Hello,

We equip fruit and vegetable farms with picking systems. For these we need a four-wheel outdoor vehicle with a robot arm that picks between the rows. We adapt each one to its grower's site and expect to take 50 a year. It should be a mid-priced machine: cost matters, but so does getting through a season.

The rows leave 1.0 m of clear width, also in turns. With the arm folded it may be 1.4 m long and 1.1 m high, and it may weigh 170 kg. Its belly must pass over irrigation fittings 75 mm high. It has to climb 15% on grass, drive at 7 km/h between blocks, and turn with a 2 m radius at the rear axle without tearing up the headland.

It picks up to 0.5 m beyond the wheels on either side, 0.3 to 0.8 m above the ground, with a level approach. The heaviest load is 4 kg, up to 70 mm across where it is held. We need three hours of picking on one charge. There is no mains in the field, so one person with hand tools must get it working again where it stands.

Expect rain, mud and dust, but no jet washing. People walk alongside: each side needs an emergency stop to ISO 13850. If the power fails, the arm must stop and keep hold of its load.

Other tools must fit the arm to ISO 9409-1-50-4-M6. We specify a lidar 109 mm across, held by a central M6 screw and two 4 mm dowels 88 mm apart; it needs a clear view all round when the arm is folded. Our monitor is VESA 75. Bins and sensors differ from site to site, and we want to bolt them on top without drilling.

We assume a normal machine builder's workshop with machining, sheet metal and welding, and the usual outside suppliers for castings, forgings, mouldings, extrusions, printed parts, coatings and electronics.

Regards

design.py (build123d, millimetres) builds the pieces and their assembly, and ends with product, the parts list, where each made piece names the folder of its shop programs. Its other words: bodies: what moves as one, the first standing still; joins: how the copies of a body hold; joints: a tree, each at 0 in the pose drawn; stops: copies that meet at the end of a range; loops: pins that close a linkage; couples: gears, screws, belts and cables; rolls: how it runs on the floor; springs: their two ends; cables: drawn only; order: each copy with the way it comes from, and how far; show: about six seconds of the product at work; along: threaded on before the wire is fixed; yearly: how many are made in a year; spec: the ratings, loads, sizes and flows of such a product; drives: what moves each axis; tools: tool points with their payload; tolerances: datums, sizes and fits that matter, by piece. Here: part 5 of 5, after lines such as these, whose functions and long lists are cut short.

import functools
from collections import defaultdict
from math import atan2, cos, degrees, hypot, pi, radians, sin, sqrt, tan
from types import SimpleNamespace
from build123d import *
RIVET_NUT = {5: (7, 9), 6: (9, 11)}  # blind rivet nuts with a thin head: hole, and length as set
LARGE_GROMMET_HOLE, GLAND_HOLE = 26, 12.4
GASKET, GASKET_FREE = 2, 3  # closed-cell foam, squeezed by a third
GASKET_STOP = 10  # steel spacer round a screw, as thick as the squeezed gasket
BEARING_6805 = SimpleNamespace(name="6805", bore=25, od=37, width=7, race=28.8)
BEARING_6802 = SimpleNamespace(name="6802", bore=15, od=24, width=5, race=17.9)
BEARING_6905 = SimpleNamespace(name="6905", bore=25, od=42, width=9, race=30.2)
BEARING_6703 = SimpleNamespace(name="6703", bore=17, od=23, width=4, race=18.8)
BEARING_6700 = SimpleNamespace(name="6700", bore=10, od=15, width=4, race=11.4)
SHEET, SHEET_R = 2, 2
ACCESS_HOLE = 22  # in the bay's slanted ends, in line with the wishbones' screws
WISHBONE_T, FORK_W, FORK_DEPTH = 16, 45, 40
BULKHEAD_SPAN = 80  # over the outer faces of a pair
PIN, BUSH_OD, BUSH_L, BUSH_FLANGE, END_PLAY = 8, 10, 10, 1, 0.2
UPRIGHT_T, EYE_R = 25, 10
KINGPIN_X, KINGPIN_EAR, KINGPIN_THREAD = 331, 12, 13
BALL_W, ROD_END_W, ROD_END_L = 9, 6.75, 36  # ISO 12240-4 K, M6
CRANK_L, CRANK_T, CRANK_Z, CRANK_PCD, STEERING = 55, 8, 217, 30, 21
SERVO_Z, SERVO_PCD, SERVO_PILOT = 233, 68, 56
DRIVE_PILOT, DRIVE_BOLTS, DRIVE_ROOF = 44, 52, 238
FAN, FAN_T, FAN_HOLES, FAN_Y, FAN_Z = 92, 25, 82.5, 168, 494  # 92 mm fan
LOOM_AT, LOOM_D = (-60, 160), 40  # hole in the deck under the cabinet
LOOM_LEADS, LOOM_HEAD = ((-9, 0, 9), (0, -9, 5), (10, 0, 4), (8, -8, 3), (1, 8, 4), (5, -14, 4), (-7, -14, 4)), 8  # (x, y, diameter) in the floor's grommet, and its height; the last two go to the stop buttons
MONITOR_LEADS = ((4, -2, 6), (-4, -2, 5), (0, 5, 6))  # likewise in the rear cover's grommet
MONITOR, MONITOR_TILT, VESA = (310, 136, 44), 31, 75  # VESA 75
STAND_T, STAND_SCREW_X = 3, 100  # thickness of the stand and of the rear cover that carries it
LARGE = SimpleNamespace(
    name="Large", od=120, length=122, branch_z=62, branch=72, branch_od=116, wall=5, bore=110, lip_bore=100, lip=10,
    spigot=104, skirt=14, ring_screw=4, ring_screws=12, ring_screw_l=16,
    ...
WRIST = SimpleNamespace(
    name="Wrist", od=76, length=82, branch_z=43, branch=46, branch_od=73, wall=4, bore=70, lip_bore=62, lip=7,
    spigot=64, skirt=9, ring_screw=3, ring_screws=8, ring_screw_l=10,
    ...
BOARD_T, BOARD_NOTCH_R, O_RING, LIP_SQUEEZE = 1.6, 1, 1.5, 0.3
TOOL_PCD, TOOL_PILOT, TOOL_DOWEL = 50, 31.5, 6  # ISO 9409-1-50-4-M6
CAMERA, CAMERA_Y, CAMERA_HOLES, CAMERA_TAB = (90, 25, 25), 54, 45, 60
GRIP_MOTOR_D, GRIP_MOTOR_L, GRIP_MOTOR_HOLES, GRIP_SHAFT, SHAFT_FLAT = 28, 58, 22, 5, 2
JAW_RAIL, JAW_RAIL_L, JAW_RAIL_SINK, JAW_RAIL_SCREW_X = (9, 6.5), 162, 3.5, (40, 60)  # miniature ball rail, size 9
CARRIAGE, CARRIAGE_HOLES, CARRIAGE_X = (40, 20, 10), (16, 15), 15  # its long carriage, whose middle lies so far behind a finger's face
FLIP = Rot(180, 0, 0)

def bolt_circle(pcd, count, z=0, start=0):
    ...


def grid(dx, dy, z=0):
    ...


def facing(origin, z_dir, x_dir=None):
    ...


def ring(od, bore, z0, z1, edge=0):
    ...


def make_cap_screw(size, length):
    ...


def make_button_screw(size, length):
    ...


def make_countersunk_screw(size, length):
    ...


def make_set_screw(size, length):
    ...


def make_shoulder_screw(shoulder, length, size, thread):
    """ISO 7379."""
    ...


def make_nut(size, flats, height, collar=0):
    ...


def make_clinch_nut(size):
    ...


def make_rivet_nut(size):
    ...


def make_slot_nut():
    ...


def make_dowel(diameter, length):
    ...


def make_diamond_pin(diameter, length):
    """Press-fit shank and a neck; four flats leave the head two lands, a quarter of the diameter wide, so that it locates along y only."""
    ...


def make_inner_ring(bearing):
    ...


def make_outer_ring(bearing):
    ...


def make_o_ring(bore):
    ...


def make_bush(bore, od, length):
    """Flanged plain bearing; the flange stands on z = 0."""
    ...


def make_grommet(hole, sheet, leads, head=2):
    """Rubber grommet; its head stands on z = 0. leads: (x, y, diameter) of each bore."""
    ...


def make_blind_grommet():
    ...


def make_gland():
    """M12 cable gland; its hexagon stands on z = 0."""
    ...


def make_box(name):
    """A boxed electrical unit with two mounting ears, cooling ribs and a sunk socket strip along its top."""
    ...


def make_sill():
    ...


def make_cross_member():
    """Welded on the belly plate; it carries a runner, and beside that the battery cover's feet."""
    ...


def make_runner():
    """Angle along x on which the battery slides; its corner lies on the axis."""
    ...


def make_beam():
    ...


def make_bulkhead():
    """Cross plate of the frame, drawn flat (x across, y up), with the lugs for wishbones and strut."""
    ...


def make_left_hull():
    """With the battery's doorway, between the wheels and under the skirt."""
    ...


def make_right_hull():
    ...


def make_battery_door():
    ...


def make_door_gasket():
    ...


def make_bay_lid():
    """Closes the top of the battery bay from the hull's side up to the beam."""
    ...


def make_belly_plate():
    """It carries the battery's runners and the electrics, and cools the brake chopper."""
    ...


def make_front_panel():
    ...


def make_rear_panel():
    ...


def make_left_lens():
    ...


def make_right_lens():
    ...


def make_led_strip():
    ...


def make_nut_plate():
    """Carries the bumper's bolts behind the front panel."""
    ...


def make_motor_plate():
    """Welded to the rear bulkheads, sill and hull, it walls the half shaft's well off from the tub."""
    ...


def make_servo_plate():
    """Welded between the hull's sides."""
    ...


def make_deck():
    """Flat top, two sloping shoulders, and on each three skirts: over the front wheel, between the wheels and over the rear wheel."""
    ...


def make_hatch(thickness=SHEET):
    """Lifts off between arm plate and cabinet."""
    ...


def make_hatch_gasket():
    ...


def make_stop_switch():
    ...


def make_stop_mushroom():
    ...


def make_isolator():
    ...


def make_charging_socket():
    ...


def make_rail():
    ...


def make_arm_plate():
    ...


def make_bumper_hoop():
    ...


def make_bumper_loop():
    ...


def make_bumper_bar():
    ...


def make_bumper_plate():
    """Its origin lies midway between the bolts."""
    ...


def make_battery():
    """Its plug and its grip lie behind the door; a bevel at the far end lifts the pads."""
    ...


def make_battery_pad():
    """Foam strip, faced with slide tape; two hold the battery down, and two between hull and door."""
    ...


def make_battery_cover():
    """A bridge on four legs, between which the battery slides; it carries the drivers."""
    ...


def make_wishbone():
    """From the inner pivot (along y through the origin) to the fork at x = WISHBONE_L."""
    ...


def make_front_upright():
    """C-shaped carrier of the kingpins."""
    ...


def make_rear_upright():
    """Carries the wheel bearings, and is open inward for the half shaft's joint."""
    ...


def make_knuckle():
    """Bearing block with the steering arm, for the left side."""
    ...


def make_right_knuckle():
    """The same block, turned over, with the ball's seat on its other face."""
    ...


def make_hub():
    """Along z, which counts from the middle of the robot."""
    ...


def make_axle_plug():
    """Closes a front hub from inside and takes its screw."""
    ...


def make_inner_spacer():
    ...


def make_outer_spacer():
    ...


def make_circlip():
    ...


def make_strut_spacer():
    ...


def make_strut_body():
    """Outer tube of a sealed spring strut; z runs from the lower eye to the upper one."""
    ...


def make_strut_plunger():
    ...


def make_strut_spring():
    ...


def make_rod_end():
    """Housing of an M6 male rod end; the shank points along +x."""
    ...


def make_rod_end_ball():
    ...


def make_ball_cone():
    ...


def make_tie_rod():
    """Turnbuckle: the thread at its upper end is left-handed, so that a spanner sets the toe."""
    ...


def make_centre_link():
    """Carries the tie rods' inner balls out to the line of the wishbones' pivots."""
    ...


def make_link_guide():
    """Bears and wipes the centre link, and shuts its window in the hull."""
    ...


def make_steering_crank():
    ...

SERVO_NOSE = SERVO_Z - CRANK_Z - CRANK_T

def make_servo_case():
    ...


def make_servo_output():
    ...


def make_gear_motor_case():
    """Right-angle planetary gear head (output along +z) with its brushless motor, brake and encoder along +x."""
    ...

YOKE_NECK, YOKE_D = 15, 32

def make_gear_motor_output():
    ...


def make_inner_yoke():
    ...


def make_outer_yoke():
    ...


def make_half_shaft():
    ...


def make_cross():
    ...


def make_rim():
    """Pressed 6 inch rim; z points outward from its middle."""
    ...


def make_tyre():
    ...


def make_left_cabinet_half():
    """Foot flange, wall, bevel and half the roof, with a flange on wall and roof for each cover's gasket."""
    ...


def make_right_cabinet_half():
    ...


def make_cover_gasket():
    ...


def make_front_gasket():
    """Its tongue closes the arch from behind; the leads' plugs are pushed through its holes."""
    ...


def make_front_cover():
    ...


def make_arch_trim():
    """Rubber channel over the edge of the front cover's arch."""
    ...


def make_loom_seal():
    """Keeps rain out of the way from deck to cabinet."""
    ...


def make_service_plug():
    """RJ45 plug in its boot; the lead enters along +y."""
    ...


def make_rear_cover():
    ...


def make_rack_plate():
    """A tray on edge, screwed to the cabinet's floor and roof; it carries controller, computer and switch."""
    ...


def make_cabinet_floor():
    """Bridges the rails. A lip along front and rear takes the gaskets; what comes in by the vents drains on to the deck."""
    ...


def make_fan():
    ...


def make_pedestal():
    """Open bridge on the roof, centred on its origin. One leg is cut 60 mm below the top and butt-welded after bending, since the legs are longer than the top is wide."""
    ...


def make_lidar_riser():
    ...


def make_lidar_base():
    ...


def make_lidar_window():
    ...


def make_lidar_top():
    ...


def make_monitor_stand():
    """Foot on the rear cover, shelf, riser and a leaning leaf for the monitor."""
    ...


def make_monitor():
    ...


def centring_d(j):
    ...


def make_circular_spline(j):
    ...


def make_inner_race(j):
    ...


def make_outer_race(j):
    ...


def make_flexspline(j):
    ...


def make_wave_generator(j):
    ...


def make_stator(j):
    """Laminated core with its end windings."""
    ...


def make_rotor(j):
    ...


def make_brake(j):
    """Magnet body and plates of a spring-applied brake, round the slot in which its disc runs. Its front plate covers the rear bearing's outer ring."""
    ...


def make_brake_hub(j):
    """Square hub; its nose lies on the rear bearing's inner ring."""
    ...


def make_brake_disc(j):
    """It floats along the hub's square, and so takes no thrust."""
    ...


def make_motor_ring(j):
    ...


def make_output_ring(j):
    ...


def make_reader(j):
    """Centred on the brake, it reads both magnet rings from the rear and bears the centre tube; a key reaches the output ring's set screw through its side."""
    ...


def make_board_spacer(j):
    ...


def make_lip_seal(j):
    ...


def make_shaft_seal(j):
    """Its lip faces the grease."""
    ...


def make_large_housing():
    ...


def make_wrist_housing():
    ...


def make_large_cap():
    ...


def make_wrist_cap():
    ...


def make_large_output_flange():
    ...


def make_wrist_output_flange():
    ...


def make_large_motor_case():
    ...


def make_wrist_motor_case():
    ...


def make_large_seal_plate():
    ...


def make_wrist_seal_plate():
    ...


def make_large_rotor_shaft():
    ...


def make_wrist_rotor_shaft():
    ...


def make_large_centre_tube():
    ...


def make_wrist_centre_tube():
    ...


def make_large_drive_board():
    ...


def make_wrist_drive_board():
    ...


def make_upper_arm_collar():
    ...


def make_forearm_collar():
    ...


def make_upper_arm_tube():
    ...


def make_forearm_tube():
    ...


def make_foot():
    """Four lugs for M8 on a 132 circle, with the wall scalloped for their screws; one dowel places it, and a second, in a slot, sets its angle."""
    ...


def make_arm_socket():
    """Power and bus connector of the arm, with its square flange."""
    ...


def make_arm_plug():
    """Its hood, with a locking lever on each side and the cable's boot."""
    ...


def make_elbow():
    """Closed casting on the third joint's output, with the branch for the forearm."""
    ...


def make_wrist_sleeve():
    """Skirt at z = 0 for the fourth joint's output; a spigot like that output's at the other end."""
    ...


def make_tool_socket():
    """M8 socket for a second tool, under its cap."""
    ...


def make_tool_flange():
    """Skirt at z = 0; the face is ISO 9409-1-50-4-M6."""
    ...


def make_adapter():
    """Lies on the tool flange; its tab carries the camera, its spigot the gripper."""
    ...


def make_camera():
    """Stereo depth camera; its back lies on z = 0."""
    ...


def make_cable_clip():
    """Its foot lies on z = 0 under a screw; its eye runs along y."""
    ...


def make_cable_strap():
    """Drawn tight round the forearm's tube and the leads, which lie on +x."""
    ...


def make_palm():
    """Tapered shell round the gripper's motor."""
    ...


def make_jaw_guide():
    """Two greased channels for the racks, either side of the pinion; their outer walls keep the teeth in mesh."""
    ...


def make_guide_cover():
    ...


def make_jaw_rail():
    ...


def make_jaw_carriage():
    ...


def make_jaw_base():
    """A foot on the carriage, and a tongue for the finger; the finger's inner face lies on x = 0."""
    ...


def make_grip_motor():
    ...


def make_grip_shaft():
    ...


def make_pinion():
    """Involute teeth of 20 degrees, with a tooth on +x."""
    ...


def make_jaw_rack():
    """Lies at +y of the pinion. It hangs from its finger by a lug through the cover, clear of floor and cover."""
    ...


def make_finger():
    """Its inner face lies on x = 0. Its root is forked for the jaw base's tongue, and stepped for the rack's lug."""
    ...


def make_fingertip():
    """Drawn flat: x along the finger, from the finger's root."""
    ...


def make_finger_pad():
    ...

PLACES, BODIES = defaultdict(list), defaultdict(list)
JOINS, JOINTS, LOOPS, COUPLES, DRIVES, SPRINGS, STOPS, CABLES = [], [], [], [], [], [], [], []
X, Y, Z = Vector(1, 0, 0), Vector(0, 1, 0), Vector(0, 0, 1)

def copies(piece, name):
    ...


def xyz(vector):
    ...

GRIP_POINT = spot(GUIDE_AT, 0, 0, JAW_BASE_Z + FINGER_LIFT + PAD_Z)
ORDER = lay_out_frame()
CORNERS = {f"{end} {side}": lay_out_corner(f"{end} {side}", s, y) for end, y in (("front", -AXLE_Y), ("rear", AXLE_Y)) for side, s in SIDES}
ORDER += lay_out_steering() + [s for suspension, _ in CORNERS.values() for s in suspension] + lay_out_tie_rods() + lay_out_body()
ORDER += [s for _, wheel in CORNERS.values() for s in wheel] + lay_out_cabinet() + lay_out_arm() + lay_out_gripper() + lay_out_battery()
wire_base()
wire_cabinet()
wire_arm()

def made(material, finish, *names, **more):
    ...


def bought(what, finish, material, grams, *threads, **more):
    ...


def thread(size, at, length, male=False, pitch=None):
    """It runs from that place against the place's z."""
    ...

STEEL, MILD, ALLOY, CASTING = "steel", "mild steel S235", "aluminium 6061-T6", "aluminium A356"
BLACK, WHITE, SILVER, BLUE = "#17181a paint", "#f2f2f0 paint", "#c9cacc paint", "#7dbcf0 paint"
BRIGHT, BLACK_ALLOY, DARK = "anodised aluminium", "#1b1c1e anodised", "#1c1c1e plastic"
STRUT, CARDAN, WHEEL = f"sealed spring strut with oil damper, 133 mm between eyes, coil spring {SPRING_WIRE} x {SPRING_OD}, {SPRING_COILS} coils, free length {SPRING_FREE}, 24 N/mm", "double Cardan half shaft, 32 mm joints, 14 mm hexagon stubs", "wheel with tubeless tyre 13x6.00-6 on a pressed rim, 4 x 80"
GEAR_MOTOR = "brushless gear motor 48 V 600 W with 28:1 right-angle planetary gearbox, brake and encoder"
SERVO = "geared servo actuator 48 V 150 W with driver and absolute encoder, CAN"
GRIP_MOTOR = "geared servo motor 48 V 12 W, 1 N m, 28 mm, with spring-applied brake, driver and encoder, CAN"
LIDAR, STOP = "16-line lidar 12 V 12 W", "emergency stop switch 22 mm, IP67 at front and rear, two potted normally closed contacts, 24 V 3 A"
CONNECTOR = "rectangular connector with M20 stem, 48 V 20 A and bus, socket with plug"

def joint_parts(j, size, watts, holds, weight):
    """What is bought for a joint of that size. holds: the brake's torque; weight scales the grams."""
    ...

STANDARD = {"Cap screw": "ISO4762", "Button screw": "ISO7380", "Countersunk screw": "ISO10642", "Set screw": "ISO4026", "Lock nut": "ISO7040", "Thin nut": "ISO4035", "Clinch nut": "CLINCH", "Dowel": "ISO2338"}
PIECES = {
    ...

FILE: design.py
    "Right tail lens": {"folder": "right_lens", "material": "acrylic", "finish": "#c02020 plastic"},
    **made("aluminium 7075-T6", BLACK_ALLOY, "Wishbone", "Front upright", "Rear upright", "Knuckle", "Right knuckle"),
    **made("steel C45", "zinc steel", "Hub", "Axle plug", "Tie rod"),
    **made("stainless steel 303", "stainless steel", "Inner spacer", "Outer spacer", "Strut spacer", "Centre link"),
    **made("acetal (POM)", DARK, "Link guide"),
    **made("aluminium 6063-T6", BRIGHT, "Rail"),
    **made(ALLOY, BLACK_ALLOY, "Palm", "Jaw guide", "Guide cover", "Finger"),
    **made(ALLOY, BRIGHT, "Lidar riser", "Foot", "Upper arm tube", "Upper arm collar", "Forearm tube", "Forearm collar", "Wrist sleeve", "Tool flange", "Adapter", "Jaw base", "Fingertip"),
    **made(ALLOY, "#6a6b66 anodised", "Large output flange", "Wrist output flange"),
    **made(ALLOY, "aluminium", "Large motor case", "Wrist motor case", "Large seal plate", "Wrist seal plate"),
    **made("stainless steel 304", "stainless steel", "Large centre tube", "Wrist centre tube"),
    **made(CASTING, SILVER, "Large housing", "Wrist housing", "Elbow"),
    **made("alloy steel 42CrMo4", "blackened steel", "Large rotor shaft", "Wrist rotor shaft"),
    **made("PA12", BLUE, "Large cap", "Wrist cap"),
    **made("FR4", "green", "Large drive board", "Wrist drive board"),

    **made("steel C45", "blackened steel", "Pinion", "Jaw rack"),
    **made("silicone", "grey rubber", "Finger pad"),
    **made("foam", "black foam", "Battery pad", "Loom seal", "Hatch gasket", "Cover gasket", "Front gasket", "Door gasket"),
    **joint_parts(LARGE, 25, 550, 2, 1),
    **joint_parts(WRIST, 14, 120, 0.25, 0.26),
    **{f"Bearing {b.name} {which} ring": bought(f"sealed ball bearing {b.name}-2RS, {b.bore} x {b.od} x {b.width}", STEEL, STEEL, grams)
       for b, weights in ((BEARING_6905, (13, 29)), (BEARING_6805, (8, 14)), (BEARING_6802, (2.5, 4.5)), (BEARING_6703, (1.3, 2.7)), (BEARING_6700, (0.5, 1))) for which, grams in zip(("inner", "outer"), weights)},
    "Cable gland": {"bought": "GLAND M12", "finish": DARK}, "Gland nut": {"bought": "ISO4035 M12x1.5", "finish": "zinc steel"},
    **{name: {"bought": f"{STANDARD[kind]} {size}", "finish": "stainless steel" if kind in ("Button screw", "Dowel") else "zinc steel"} for name in PLACES for kind, _, size in [name.rpartition(" ")] if kind in STANDARD},
    **{f"Shoulder screw 8x{length}": bought(f"shoulder screw ISO 7379 8 x {length}, M6, class 12.9", "zinc steel", STEEL, round(8 + 0.4 * length), thread(6, Pos(0, 0, -length), 11, True)) for length in (BULKHEAD_SPAN, FORK_W, UPRIGHT_T)},
    "Kingpin": bought("shoulder screw ISO 7379 10 x 12, M8, class 12.9", "zinc steel", STEEL, 21, thread(8, Pos(0, 0, -KINGPIN_EAR), KINGPIN_THREAD, True)),
    **{f"Rivet nut M{size}": bought(f"blind rivet nut M{size}, thin head, knurled", "zinc steel", STEEL, round(0.006 * (body ** 2 - size ** 2) * length, 1), thread(size, Pos(0, 0, size - length), size)) for size, (body, length) in RIVET_NUT.items()},
    "Pivot bush": bought("flanged plain bush 8 x 10 x 10", "#d8c690 plastic", "acetal (POM)", 1),
    "Kingpin bush": bought("flanged plain bush 10 x 12 x 10", "#d8c690 plastic", "acetal (POM)", 1),
    "Circlip": bought("circlip DIN 472 42 x 1.75", "stainless steel", "stainless spring steel 301", 6, flexible=True),
    "Hub washer": bought("heavy washer DIN 6340 M8, 23 x 4", "zinc steel", STEEL, 11),
    "Large grommet": bought(f"split sealing grommet for a {LARGE_GROMMET_HOLE} mm hole, with a bore for each of three leads", "black rubber", "rubber EPDM", 5),
    "Loom grommet": bought(f"split sealing grommet for a {LOOM_D} mm hole, with a bore for each of seven leads", "black rubber", "rubber EPDM", 18),
    "Gasket stop": bought(f"spacer sleeve M5, {GASKET_STOP} x {GASKET}", "stainless steel", STEEL, 0.9),
    "Cable clip": bought("P-clip for two leads, 9 mm", DARK, "PA6", 1), "Cable strap": bought("cable tie 7.6 x 300, weatherproof", DARK, "PA6", 3, flexible=True),
    "Blind grommet": bought(f"blind grommet for a {ACCESS_HOLE} mm hole", "black rubber", "rubber NBR", 2),
    "Arch trim": bought("rubber edge trim for 1.5 mm sheet, cut to length", "black rubber", "rubber NBR", 2), "Service plug": bought("RJ45 plug with boot", "#1f4fd0 plastic", "PC", 6),
    "Slot nut": bought("T-slot nut, slot 8, M6", "zinc steel", STEEL, 11, thread(6, Pos(0, 0, 2), 7)),
    "Panel nut": bought("panel nut M22 x 1", DARK, "PA6", 2, thread(22, Pos(0, 0, 5), 5, pitch=1)),
    "Strut body": bought(STRUT, "chrome", "aluminium", 110), "Strut plunger": bought(STRUT, "chrome", STEEL, 130), "Strut spring": bought(STRUT, "blackened steel", "spring steel", 130),
    **{name + part: bought(f"rod end ISO 12240-4 K, M6 {hand} male", *rest) for name, hand in (("Rod end", "right-hand"), ("Left-hand rod end", "left-hand"))
       for part, rest in (("", ("zinc steel", STEEL, 14, thread(6, facing((ROD_END_L, 0, 0), X), 22, True) | {"left": hand == "left-hand"})), (" ball", ("chrome", STEEL, 5)))},
    "Left-hand nut": bought("thin nut ISO 4035 M6, left-hand", "zinc steel", STEEL, 1.5, thread(6, Pos(0, 0, 3.2), 3.2) | {"left": True}),
    "Ball cone": bought("misalignment cone for an M6 rod end", "stainless steel", STEEL, 1.2),
    "Inner yoke": bought(CARDAN, "blackened steel", STEEL, 120), "Cross": bought(CARDAN, STEEL, STEEL, 22), "Half shaft": bought(CARDAN, "blackened steel", STEEL, 250),
    "Outer yoke": bought(CARDAN, "blackened steel", STEEL, 130, thread(8, Pos(0, 0, YOKE_NECK + 8 + 35), 24)),
    "Rim": bought(WHEEL, "#1a1a1c paint", STEEL, 1700), "Tyre": bought(WHEEL, "#2e2e31 rubber", "rubber NR", 2500),
    "Gear motor case": bought(GEAR_MOTOR, BLACK, "aluminium", 4900, *[thread(6, at, 14) for at in grid(DRIVE_BOLTS, DRIVE_BOLTS)]), "Gear motor output": bought(GEAR_MOTOR, STEEL, STEEL, 300),
    "Steering servo case": bought(SERVO, BLACK_ALLOY, "aluminium", 1100, *[thread(5, at * FLIP, 12) for at in bolt_circle(SERVO_PCD, 4, start=45)]),
    "Steering servo output": bought(SERVO, STEEL, STEEL, 200, *[thread(5, at * FLIP, 12) for at in bolt_circle(CRANK_PCD, 4, -SERVO_NOSE, 45)]),
    "Battery": bought("LiFePO4 battery pack 48 V 30 Ah with protection board and thermistor", "#2a4fa0 plastic", "ABS", 14000),
    "Wheel driver": bought("servo driver 48 V 15 A, 45 A peak, 80 V at most, with brake output and safe torque off, CAN", BLACK_ALLOY, "aluminium", 300),
    "Vehicle controller": bought("vehicle controller 24 V 5 W, CAN", BRIGHT, "aluminium", 220),
    "Converter": bought("DC-DC converter 48 V to 24 V 10 A and 12 V 5 A", BRIGHT, "aluminium", 350),
    "Contactor": bought("contactor 48 V 150 A with mirror contact and precharge, coil 24 V", DARK, "PA6", 350),
    "Safety relay": bought("two-channel safety relay 24 V, with instant outputs and outputs delayed by 0.8 s", "#e8c020 plastic", "PA6", 150),
    "Fuse block": bought("fuse block 80 V with minus rail: main 80 A, branches 30, 30, 30, 20, 10, 10 and 15 A", DARK, "PA6", 240),
    "Brake chopper": bought("brake chopper for a 48 V rail, on at 61 V, with a 2.7 ohm resistor for 600 W and thermal switch, IP65", BRIGHT, "aluminium", 1300),
    "Arm controller": bought("arm controller 48 V DC 15 A with safety inputs and a 24 V logic supply input", BLACK, "aluminium", 1300),
    "Computer": bought("fanless computer 24 V 45 W", BLACK_ALLOY, "aluminium", 1400),
    "Network switch": bought("Ethernet switch 24 V 3 W", BLACK, STEEL, 250),
    "Fan": bought("fan 92 mm 24 V 2 W with filter", DARK, "PBT-GF30", 100, *[thread(4, at, FAN_T) for at in grid(FAN_HOLES, FAN_HOLES)]),
    "LED strip": bought("LED light bar 24 V 2 W", "white plastic", "PC", 15),
    "Stop switch": bought(STOP, "#55565a plastic", "PA6", 45, thread(22, Location(), 14, True, 1)), "Stop mushroom": bought(STOP, "#d22a20 plastic", "PA6", 15),
    "Isolator": bought("battery isolator switch 48 V 100 A", "#d22a20 plastic", "PA6", 90, thread(22, Location(), 14, True, 1)),
    "Charging socket": bought("charging socket 60 V 10 A with cap", DARK, "PA6", 40, thread(22, Location(), 14, True, 1)),
    "Arm socket": bought(CONNECTOR, BRIGHT, "aluminium", 35, thread(20, Location(), 12, True, 1.5)), "Arm plug": bought(CONNECTOR, DARK, "PA6", 55),
    "Lidar base": bought(LIDAR, BRIGHT, "aluminium", 600, thread(6, FLIP, 12)), "Lidar window": bought(LIDAR, "#123f8c plastic", "PC", 90), "Lidar top": bought(LIDAR, BRIGHT, "aluminium", 180),
    "Monitor": bought("touch monitor 12.3 inch, 12 V 10 W, VESA 75", DARK, "ABS", 1200, *[thread(4, at * FLIP, 10) for at in grid(VESA, VESA)]),
    "Camera": bought("stereo depth camera USB 5 V 2 W", BRIGHT, "aluminium", 75, *[thread(3, Pos(s * CAMERA_HOLES / 2, 0) * FLIP, 6) for s in (-1, 1)]),
    "Tool socket": bought("M8 panel socket, four poles, with cap", "stainless steel", "brass", 6, thread(8, Location(), 9, True, 1)),
    "Jaw rail": bought(f"miniature linear ball guide, size 9: rail, {JAW_RAIL_L} long", "stainless steel", STEEL, 60),
    "Jaw carriage": bought("miniature linear ball guide, size 9: long carriage with wipers, 18 N m in pitch", "stainless steel", STEEL, 26, *[thread(3, at, 3.5) for at in grid(*CARRIAGE_HOLES, CARRIAGE[2])]),
    "Gripper motor": bought(GRIP_MOTOR, BLACK, STEEL, 120, *[thread(2.5, Pos(s * GRIP_MOTOR_HOLES / 2, 0), 6) for s in (-1, 1)]), "Gripper motor shaft": bought(GRIP_MOTOR, STEEL, STEEL, 4),
}

if __name__ == "__main__":
    assembly = Compound(children=[
        *copies(make_bulkhead(), "Bulkhead"),  # Bulkhead
        *copies(make_sill(), "Sill"),  # Sill
        *copies(make_beam(), "Beam"),  # Beam
        *copies(make_motor_plate(), "Motor plate"),  # Motor plate
        *copies(make_left_hull(), "Left hull"),  # Left hull
        *copies(make_right_hull(), "Right hull"),  # Right hull
        *copies(make_bay_lid(), "Bay lid"),  # Bay lid
        *copies(make_blind_grommet(), "Blind grommet"),  # Blind grommet
        *copies(make_servo_plate(), "Servo plate"),  # Servo plate
        *copies(make_nut_plate(), "Nut plate"),  # Nut plate
        *copies(make_front_panel(), "Front panel"),  # Front panel
        *copies(make_rear_panel(), "Rear panel"),  # Rear panel
        *copies(make_left_lens(), "Left lens"),  # Left lens
        *copies(make_led_strip(), "LED strip"),  # LED strip
        *copies(make_right_lens(), "Right lens"),  # Right lens
        *copies(make_left_lens(), "Left tail lens"),  # Left tail lens
        *copies(make_right_lens(), "Right tail lens"),  # Right tail lens
        *copies(make_gland(), "Cable gland"),  # Cable gland
        *copies(make_nut(12, 18, 6), "Gland nut"),  # Gland nut
        *copies(make_isolator(), "Isolator"),  # Isolator
        *copies(make_charging_socket(), "Charging socket"),  # Charging socket
        *copies(make_wishbone(), "Wishbone"),  # Wishbone
        *copies(make_bush(PIN, BUSH_OD, BUSH_L), "Pivot bush"),  # Pivot bush
        *copies(make_front_upright(), "Front upright"),  # Front upright
        *copies(make_knuckle(), "Knuckle"),  # Knuckle
        *copies(make_right_knuckle(), "Right knuckle"),  # Right knuckle
        *copies(make_bush(10, 12, BUSH_L), "Kingpin bush"),  # Kingpin bush
        *copies(make_hub(), "Hub"),  # Hub
        *copies(make_outer_ring(BEARING_6805), "Bearing 6805 outer ring"),  # Bearing 6805 outer ring
        *copies(make_inner_ring(BEARING_6805), "Bearing 6805 inner ring"),  # Bearing 6805 inner ring
        *copies(make_outer_ring(BEARING_6905), "Bearing 6905 outer ring"),  # Bearing 6905 outer ring
        *copies(make_inner_ring(BEARING_6905), "Bearing 6905 inner ring"),  # Bearing 6905 inner ring
        *copies(make_outer_ring(BEARING_6703), "Bearing 6703 outer ring"),  # Bearing 6703 outer ring
        *copies(make_inner_ring(BEARING_6703), "Bearing 6703 inner ring"),  # Bearing 6703 inner ring
        *copies(make_outer_ring(BEARING_6700), "Bearing 6700 outer ring"),  # Bearing 6700 outer ring
        *copies(make_inner_ring(BEARING_6700), "Bearing 6700 inner ring"),  # Bearing 6700 inner ring
        *copies(make_outer_spacer(), "Outer spacer"),  # Outer spacer
        *copies(make_inner_spacer(), "Inner spacer"),  # Inner spacer
        *copies(make_circlip(), "Circlip"),  # Circlip
        *copies(make_axle_plug(), "Axle plug"),  # Axle plug
        *copies(make_shoulder_screw(10, KINGPIN_EAR, 8, KINGPIN_THREAD), "Kingpin"),  # Kingpin
        *copies(ring(23, 8.4, 0, 4), "Hub washer"),  # Hub washer
        *copies(make_strut_body(), "Strut body"),  # Strut body
        *copies(make_strut_plunger(), "Strut plunger"),  # Strut plunger
        *copies(make_strut_spring(), "Strut spring"),  # Strut spring
        *copies(make_strut_spacer(), "Strut spacer"),  # Strut spacer
        *copies(make_rim(), "Rim"),  # Rim
        *copies(make_tyre(), "Tyre"),  # Tyre
        *copies(make_gear_motor_case(), "Gear motor case"),  # Gear motor case
        *copies(make_gear_motor_output(), "Gear motor output"),  # Gear motor output
        *copies(make_inner_yoke(), "Inner yoke"),  # Inner yoke
        *copies(make_cross(), "Cross"),  # Cross
        *copies(make_half_shaft(), "Half shaft"),  # Half shaft
        *copies(make_outer_yoke(), "Outer yoke"),  # Outer yoke
        *copies(make_rear_upright(), "Rear upright"),  # Rear upright
        *copies(make_servo_case(), "Steering servo case"),  # Steering servo case
        *copies(make_servo_output(), "Steering servo output"),  # Steering servo output
        *copies(make_steering_crank(), "Steering crank"),  # Steering crank
        *copies(make_tie_rod(), "Tie rod"),  # Tie rod
        *copies(make_rod_end(), "Rod end"),  # Rod end
        *copies(make_rod_end_ball(), "Rod end ball"),  # Rod end ball
        *copies(make_rod_end(), "Left-hand rod end"),  # Left-hand rod end
        *copies(make_rod_end_ball(), "Left-hand rod end ball"),  # Left-hand rod end ball
        *copies(make_nut(6, 10, 3.2), "Left-hand nut"),  # Left-hand nut
        *copies(make_ball_cone(), "Ball cone"),  # Ball cone
        *copies(make_centre_link(), "Centre link"),  # Centre link
        *copies(make_link_guide(), "Link guide"),  # Link guide
        *copies(make_belly_plate(), "Belly plate"),  # Belly plate
        *copies(make_cross_member(), "Cross member"),  # Cross member
        *copies(make_battery(), "Battery"),  # Battery
        *copies(make_battery_cover(), "Battery cover"),  # Battery cover
        *copies(make_battery_pad(), "Battery pad"),  # Battery pad
        *copies(make_runner(), "Runner"),  # Runner
        *copies(make_battery_door(), "Battery door"),  # Battery door
        *copies(make_door_gasket(), "Door gasket"),  # Door gasket
        *copies(make_box("Brake chopper"), "Brake chopper"),  # Brake chopper
        *copies(make_box("Wheel driver"), "Wheel driver"),  # Wheel driver
        *copies(make_box("Vehicle controller"), "Vehicle controller"),  # Vehicle controller
        *copies(make_box("Converter"), "Converter"),  # Converter
        *copies(make_box("Contactor"), "Contactor"),  # Contactor
        *copies(make_box("Safety relay"), "Safety relay"),  # Safety relay
        *copies(make_box("Fuse block"), "Fuse block"),  # Fuse block
        *copies(make_stop_switch(), "Stop switch"),  # Stop switch
        *copies(make_stop_mushroom(), "Stop mushroom"),  # Stop mushroom
        *copies(make_deck(), "Deck"),  # Deck
        *copies(make_hatch(), "Hatch"),  # Hatch
        *copies(make_hatch_gasket(), "Hatch gasket"),  # Hatch gasket
        *copies(make_loom_seal(), "Loom seal"),  # Loom seal
        *copies(make_rail(), "Rail"),  # Rail
        *copies(make_slot_nut(), "Slot nut"),  # Slot nut
        *copies(make_service_plug(), "Service plug"),  # Service plug
        *copies(make_bumper_bar(), "Bumper bar"),  # Bumper bar
        *copies(make_bumper_plate(), "Bumper plate"),  # Bumper plate
        *copies(make_bumper_hoop(), "Bumper hoop"),  # Bumper hoop
        *copies(make_bumper_loop(), "Bumper loop"),  # Bumper loop
        *copies(make_cabinet_floor(), "Cabinet floor"),  # Cabinet floor
        *copies(make_rack_plate(), "Rack plate"),  # Rack plate
        *copies(make_box("Arm controller"), "Arm controller"),  # Arm controller
        *copies(make_box("Computer"), "Computer"),  # Computer
        *copies(make_box("Network switch"), "Network switch"),  # Network switch
        *copies(make_left_cabinet_half(), "Left cabinet half"),  # Left cabinet half
        *copies(make_right_cabinet_half(), "Right cabinet half"),  # Right cabinet half
        *copies(make_fan(), "Fan"),  # Fan
        *copies(make_lidar_riser(), "Lidar riser"),  # Lidar riser
        *copies(make_lidar_base(), "Lidar base"),  # Lidar base
        *copies(make_lidar_window(), "Lidar window"),  # Lidar window
        *copies(make_lidar_top(), "Lidar top"),  # Lidar top
        *copies(make_pedestal(), "Pedestal"),  # Pedestal
        *copies(make_front_cover(), "Front cover"),  # Front cover
        *copies(make_cover_gasket(), "Cover gasket"),  # Cover gasket
        *copies(make_arch_trim(), "Arch trim"),  # Arch trim
        *copies(make_rear_cover(), "Rear cover"),  # Rear cover
        *copies(make_grommet(LARGE_GROMMET_HOLE, STAND_T, MONITOR_LEADS), "Large grommet"),  # Large grommet
        *copies(make_grommet(LOOM_D, SHEET, LOOM_LEADS, LOOM_HEAD), "Loom grommet"),  # Loom grommet
        *copies(make_front_gasket(), "Front gasket"),  # Front gasket
        *copies(ring(GASKET_STOP, 5.3, 0, GASKET), "Gasket stop"),  # Gasket stop
        *copies(make_monitor_stand(), "Monitor stand"),  # Monitor stand
        *copies(make_monitor(), "Monitor"),  # Monitor
        *copies(make_large_housing(), "Large housing"),  # Large housing
        *copies(make_large_motor_case(), "Large motor case"),  # Large motor case
        *copies(make_large_rotor_shaft(), "Large rotor shaft"),  # Large rotor shaft
        *copies(make_large_output_flange(), "Large output flange"),  # Large output flange
        *copies(make_stator(LARGE), "Large stator"),  # Large stator
        *copies(make_rotor(LARGE), "Large rotor"),  # Large rotor
        *copies(make_wave_generator(LARGE), "Large wave generator"),  # Large wave generator
        *copies(make_flexspline(LARGE), "Large flexspline"),  # Large flexspline
        *copies(make_circular_spline(LARGE), "Large circular spline"),  # Large circular spline
        *copies(make_large_centre_tube(), "Large centre tube"),  # Large centre tube
        *copies(make_outer_race(LARGE), "Large outer race"),  # Large outer race
        *copies(make_inner_race(LARGE), "Large inner race"),  # Large inner race
        *copies(make_lip_seal(LARGE), "Large lip seal"),  # Large lip seal
        *copies(make_brake(LARGE), "Large brake"),  # Large brake
        *copies(make_brake_hub(LARGE), "Large brake hub"),  # Large brake hub
        *copies(make_large_seal_plate(), "Large seal plate"),  # Large seal plate
        *copies(make_shaft_seal(LARGE), "Large shaft seal"),  # Large shaft seal
        *copies(make_brake_disc(LARGE), "Large brake disc"),  # Large brake disc
        *copies(make_motor_ring(LARGE), "Large motor encoder ring"),  # Large motor encoder ring
        *copies(make_output_ring(LARGE), "Large output encoder ring"),  # Large output encoder ring
        *copies(make_reader(LARGE), "Large encoder reader"),  # Large encoder reader
        *copies(make_board_spacer(LARGE), "Large board spacer"),  # Large board spacer
        *copies(make_large_drive_board(), "Large drive board"),  # Large drive board
        *copies(make_large_cap(), "Large cap"),  # Large cap
        *copies(make_o_ring(LARGE.lip_bore - 1.6 * O_RING), "Large cap O-ring"),  # Large cap O-ring
        *copies(make_wrist_housing(), "Wrist housing"),  # Wrist housing
        *copies(make_wrist_motor_case(), "Wrist motor case"),  # Wrist motor case
        *copies(make_wrist_rotor_shaft(), "Wrist rotor shaft"),  # Wrist rotor shaft
        *copies(make_wrist_output_flange(), "Wrist output flange"),  # Wrist output flange
        *copies(make_stator(WRIST), "Wrist stator"),  # Wrist stator
        *copies(make_rotor(WRIST), "Wrist rotor"),  # Wrist rotor
        *copies(make_wave_generator(WRIST), "Wrist wave generator"),  # Wrist wave generator
        *copies(make_flexspline(WRIST), "Wrist flexspline"),  # Wrist flexspline
        *copies(make_circular_spline(WRIST), "Wrist circular spline"),  # Wrist circular spline
        *copies(make_wrist_centre_tube(), "Wrist centre tube"),  # Wrist centre tube
        *copies(make_outer_ring(BEARING_6802), "Bearing 6802 outer ring"),  # Bearing 6802 outer ring
        *copies(make_inner_ring(BEARING_6802), "Bearing 6802 inner ring"),  # Bearing 6802 inner ring
        *copies(make_outer_race(WRIST), "Wrist outer race"),  # Wrist outer race
        *copies(make_inner_race(WRIST), "Wrist inner race"),  # Wrist inner race
        *copies(make_lip_seal(WRIST), "Wrist lip seal"),  # Wrist lip seal
        *copies(make_brake(WRIST), "Wrist brake"),  # Wrist brake
        *copies(make_brake_hub(WRIST), "Wrist brake hub"),  # Wrist brake hub
        *copies(make_wrist_seal_plate(), "Wrist seal plate"),  # Wrist seal plate
        *copies(make_shaft_seal(WRIST), "Wrist shaft seal"),  # Wrist shaft seal
        *copies(make_brake_disc(WRIST), "Wrist brake disc"),  # Wrist brake disc
        *copies(make_motor_ring(WRIST), "Wrist motor encoder ring"),  # Wrist motor encoder ring
        *copies(make_output_ring(WRIST), "Wrist output encoder ring"),  # Wrist output encoder ring
        *copies(make_reader(WRIST), "Wrist encoder reader"),  # Wrist encoder reader
        *copies(make_board_spacer(WRIST), "Wrist board spacer"),  # Wrist board spacer
        *copies(make_wrist_drive_board(), "Wrist drive board"),  # Wrist drive board
        *copies(make_wrist_cap(), "Wrist cap"),  # Wrist cap
        *copies(make_o_ring(WRIST.lip_bore - 1.6 * O_RING), "Wrist cap O-ring"),  # Wrist cap O-ring
        *copies(make_arm_plate(), "Arm plate"),  # Arm plate
        *copies(make_foot(), "Foot"),  # Foot
        *copies(make_arm_socket(), "Arm socket"),  # Arm socket
        *copies(make_arm_plug(), "Arm plug"),  # Arm plug
        *copies(make_upper_arm_tube(), "Upper arm tube"),  # Upper arm tube
        *copies(make_upper_arm_collar(), "Upper arm collar"),  # Upper arm collar
        *copies(make_elbow(), "Elbow"),  # Elbow
        *copies(make_forearm_tube(), "Forearm tube"),  # Forearm tube
        *copies(make_forearm_collar(), "Forearm collar"),  # Forearm collar
        *copies(make_wrist_sleeve(), "Wrist sleeve"),  # Wrist sleeve
        *copies(make_tool_flange(), "Tool flange"),  # Tool flange
        *copies(make_tool_socket(), "Tool socket"),  # Tool socket
        *copies(make_adapter(), "Adapter"),  # Adapter
        *copies(make_camera(), "Camera"),  # Camera
        *copies(make_cable_clip(), "Cable clip"),  # Cable clip
        *copies(make_cable_strap(), "Cable strap"),  # Cable strap
        *copies(make_palm(), "Palm"),  # Palm
        *copies(make_grip_motor(), "Gripper motor"),  # Gripper motor
        *copies(make_grip_shaft(), "Gripper motor shaft"),  # Gripper motor shaft
        *copies(make_pinion(), "Pinion"),  # Pinion
        *copies(make_jaw_guide(), "Jaw guide"),  # Jaw guide
        *copies(make_jaw_rack(), "Jaw rack"),  # Jaw rack
        *copies(make_finger(), "Finger"),  # Finger
        *copies(make_fingertip(), "Fingertip"),  # Fingertip
        *copies(make_finger_pad(), "Finger pad"),  # Finger pad
        *copies(make_guide_cover(), "Guide cover"),  # Guide cover
        *copies(make_jaw_rail(), "Jaw rail"),  # Jaw rail
        *copies(make_jaw_carriage(), "Jaw carriage"),  # Jaw carriage
        *copies(make_jaw_base(), "Jaw base"),  # Jaw base
        *copies(make_clinch_nut(4), "Clinch nut M4"),  # Clinch nut M4
        *copies(make_rivet_nut(5), "Rivet nut M5"),  # Rivet nut M5
        *copies(make_rivet_nut(6), "Rivet nut M6"),  # Rivet nut M6
        *copies(make_nut(22, 26, 5), "Panel nut"),  # Panel nut
        *copies(make_shoulder_screw(PIN, 80, 6, 11), "Shoulder screw 8x80"),  # Shoulder screw 8x80
        *copies(make_nut(6, 10, 5.2, 1.8), "Lock nut M6"),  # Lock nut M6
        *copies(make_shoulder_screw(PIN, 45, 6, 11), "Shoulder screw 8x45"),  # Shoulder screw 8x45
        *copies(make_cap_screw(8, 35), "Cap screw M8x35"),  # Cap screw M8x35
        *copies(make_shoulder_screw(PIN, 25, 6, 11), "Shoulder screw 8x25"),  # Shoulder screw 8x25
        *copies(make_cap_screw(8, 12), "Cap screw M8x12"),  # Cap screw M8x12
        *copies(make_cap_screw(6, 16), "Cap screw M6x16"),  # Cap screw M6x16
        *copies(make_button_screw(5, 12), "Button screw M5x12"),  # Button screw M5x12
        *copies(make_cap_screw(5, 16), "Cap screw M5x16"),  # Cap screw M5x16
        *copies(make_nut(6, 10, 3.2), "Thin nut M6"),  # Thin nut M6
        *copies(make_cap_screw(6, 25), "Cap screw M6x25"),  # Cap screw M6x25
        *copies(make_button_screw(4, 6), "Button screw M4x6"),  # Button screw M4x6
        *copies(make_button_screw(6, 20), "Button screw M6x20"),  # Button screw M6x20
        *copies(make_cap_screw(8, 16), "Cap screw M8x16"),  # Cap screw M8x16
        *copies(make_clinch_nut(5), "Clinch nut M5"),  # Clinch nut M5
        *copies(make_button_screw(5, 8), "Button screw M5x8"),  # Button screw M5x8
        *copies(make_button_screw(4, 10), "Button screw M4x10"),  # Button screw M4x10
        *copies(make_button_screw(6, 10), "Button screw M6x10"),  # Button screw M6x10
        *copies(make_dowel(4, 12), "Dowel 4x12"),  # Dowel 4x12
        *copies(make_cap_screw(4, 30), "Cap screw M4x30"),  # Cap screw M4x30
        *copies(make_cap_screw(3, 10), "Cap screw M3x10"),  # Cap screw M3x10
        *copies(make_cap_screw(3, 20), "Cap screw M3x20"),  # Cap screw M3x20
        *copies(make_cap_screw(2.5, 8), "Cap screw M2.5x8"),  # Cap screw M2.5x8
        *copies(make_cap_screw(8, 30), "Cap screw M8x30"),  # Cap screw M8x30
        *copies(make_nut(8, 13, 6.8, 2.4), "Lock nut M8"),  # Lock nut M8
        *copies(make_cap_screw(6, 14), "Cap screw M6x14"),  # Cap screw M6x14
        *copies(make_countersunk_screw(4, 16), "Countersunk screw M4x16"),  # Countersunk screw M4x16
        *copies(make_countersunk_screw(3, 10), "Countersunk screw M3x10"),  # Countersunk screw M3x10
        *copies(make_dowel(6, 16), "Dowel 6x16"),  # Dowel 6x16
        *copies(make_cap_screw(2.5, 10), "Cap screw M2.5x10"),  # Cap screw M2.5x10
        *copies(make_cap_screw(2.5, 25), "Cap screw M2.5x25"),  # Cap screw M2.5x25
        *copies(make_cap_screw(3, 8), "Cap screw M3x8"),  # Cap screw M3x8
        *copies(make_cap_screw(3, 12), "Cap screw M3x12"),  # Cap screw M3x12
        *copies(make_cap_screw(3, 30), "Cap screw M3x30"),  # Cap screw M3x30
        *copies(make_cap_screw(4, 25), "Cap screw M4x25"),  # Cap screw M4x25
        *copies(make_button_screw(5, 25), "Button screw M5x25"),  # Button screw M5x25
        *copies(make_nut(5, 8, 4.7, 1.5), "Lock nut M5"),  # Lock nut M5
        *copies(make_set_screw(2, 4), "Set screw M2x4"),  # Set screw M2x4
        *copies(make_dowel(3, 6), "Dowel 3x6"),  # Dowel 3x6
        *copies(make_diamond_pin(LARGE.dowel, LARGE.dowel_l), "Large diamond pin"),  # Large diamond pin
        *copies(make_diamond_pin(WRIST.dowel, WRIST.dowel_l), "Wrist diamond pin"),  # Wrist diamond pin
        *copies(make_dowel(6, 12), "Dowel 6x12"),  # Dowel 6x12
        *copies(make_countersunk_screw(4, 25), "Countersunk screw M4x25"),  # Countersunk screw M4x25
    ])
ON_LEVEL_GROUND = {f"{name} suspension": 0 for name in CORNERS}

product = {
    "name": "Outdoor picking robot: four-wheel base with six-axis arm",
    "yearly": 50,
    "pieces": PIECES,
    "tolerances": {f"{j.name} {piece}": {"datums": [[j.outer_pcd / 2, 0, j.seat_z], [d / 2, 0, j.seat_z - 1]], "features": [{"at": [d / 2, 0, j.seat_z - 1], "size": band}]}
                   for j in (LARGE, WRIST) for piece, d, band in (("housing", j.bore, "H7"), ("motor case", centring_d(j), "h6"))},
    "bodies": dict(BODIES),
    "joins": JOINS,
    "joints": JOINTS,
    "stops": STOPS,
    "loops": LOOPS,
    "couples": COUPLES,
    "springs": SPRINGS,
    "drives": DRIVES,
    "tools": [{"on": "Jaw guide-1", "at": xyz(GRIP_POINT), "payload_kg": 4}],  # between the finger pads
    "rolls": {"along": [0, -1, 0], "wheels": [[f"{name} wheel", f"Tyre-{n}"] for n, name in enumerate(CORNERS, 1)]},

    # Supply rails. The 7 mm leads of battery, isolator and contactors are single cores of 16 mm2; every branch has its own minus, back to the rail in the fuse block
    #   48 V, 80 A, drives: battery > main fuse > isolator > two contactors in series (precharged) > back to the fuse block, one fuse for each branch
    #   48 V, 10 A, control: from the first contactor's input > its fuse > converter (2 x 1 mm2), which gives 24 V 10 A and 12 V 5 A; the isolator cuts this too
    #   24 V: vehicle controller, and through it safety relay and lamps; the arm controller's logic (red, 4 mm, 1 A); by the black cable from the tail gland (2 x 1 mm2) the computer, and through it switch and fans. 12 V (red, 2 x 0.75 mm2): lidar and monitor
    #   58 V, 10 A, charging: socket (2 x 1.5 mm2) > 15 A fuse > battery
    #   braking energy that the battery refuses: drives' rail > 30 A fuse > two single cores of 6 mm2 > brake chopper, which holds 61 V with up to 1380 W (23 A); its thermal switch goes to the vehicle controller (3 mm)
    # Drives
    #   rear gear motors, 15 A, 45 A peak: 30 A fuse > two single cores of 6 mm2 > wheel driver > motor (7 mm); brake and encoder on the driver's 4 mm cable; CAN from the vehicle controller (3 mm)
    #   steering servo, 4 A: 10 A fuse (2 x 1 mm2); CAN from the vehicle controller (3 mm); driver and encoder are its own
    #   arm, which its controller holds to 15 A: 20 A fuse > 2 x 2.5 mm2 through the deck > arm controller > 11 mm cable > socket in the foot > red and black FEP cores of 2.5 mm2 and a grey CAN pair, J1 to J3
    #   wrist, held to 6 A: 6.3 A fuse on the board of J3 > FEP cores of 0.5 mm2, J4 to J6
    #   each joint (motor 12 A, 16 A peak; wrist 1.6 A, 3 A peak): its drive board feeds the motor (three red cores) and the brake (white), and reads both encoder rings (grey); its DC link bears 80 V
    #   gripper motor: 48 V and CAN from the board of J6, through the tool flange; the tool socket branches from its plug
    # Sensors and the rest
    #   lidar, camera (black USB lead, white trigger lead), monitor (video, supply, touch), vehicle controller (CAN, 3 mm): computer; blue Ethernet leads: switch, and the service lead at the foot
    #   one fan blows in, the other out
    # Stop circuit
    #   both stop buttons, two channels (4 mm) > safety relay; at once > the arm controller's safety inputs (4 mm) and the vehicle controller (3 mm), which ramp all drives down under power and close the brakes
    #   0.8 s later (stop category 1) > the coil of each contactor, with its mirror contact fed back (3 mm), and safe torque off of both wheel drivers (3 mm)
    #   all drives then have no power and the brakes of wheels, arm and gripper are closed; computer and controllers stay on, and a welded contactor bars the reset
    "cables": CABLES,
    "order": ORDER,
    "show": [{"move": ON_LEVEL_GROUND | {"roll": 500, "steering": 20, "J3": -95}, "seconds": 1.3},
             {"move": ON_LEVEL_GROUND | {"roll": 800, "steering": 0, "J1": -55, "J2": 45, "J3": -215, "J4": -15, "J5": 25, "gripper": -130}, "seconds": 1.5},
             {"move": {"J2": 20, "J3": -190, "J4": 5, "J5": 0}, "seconds": 0.7},
             {"move": {"gripper": 20}, "seconds": 0.5},
             {"move": {"J6": 100}, "seconds": 0.6},
             {"move": {"J1": 20, "J2": 30, "J3": -250, "J4": 40, "J5": -30, "J6": 0}, "seconds": 1.2},
             {"move": {"gripper": -100}, "seconds": 0.4}],
    "spec": {"grams": 145000, "volts": 48, "mates": [["Tool flange-1", f"PCD {TOOL_PCD}"], ["Monitor stand-1", f"VESA {VESA}"]]},
}
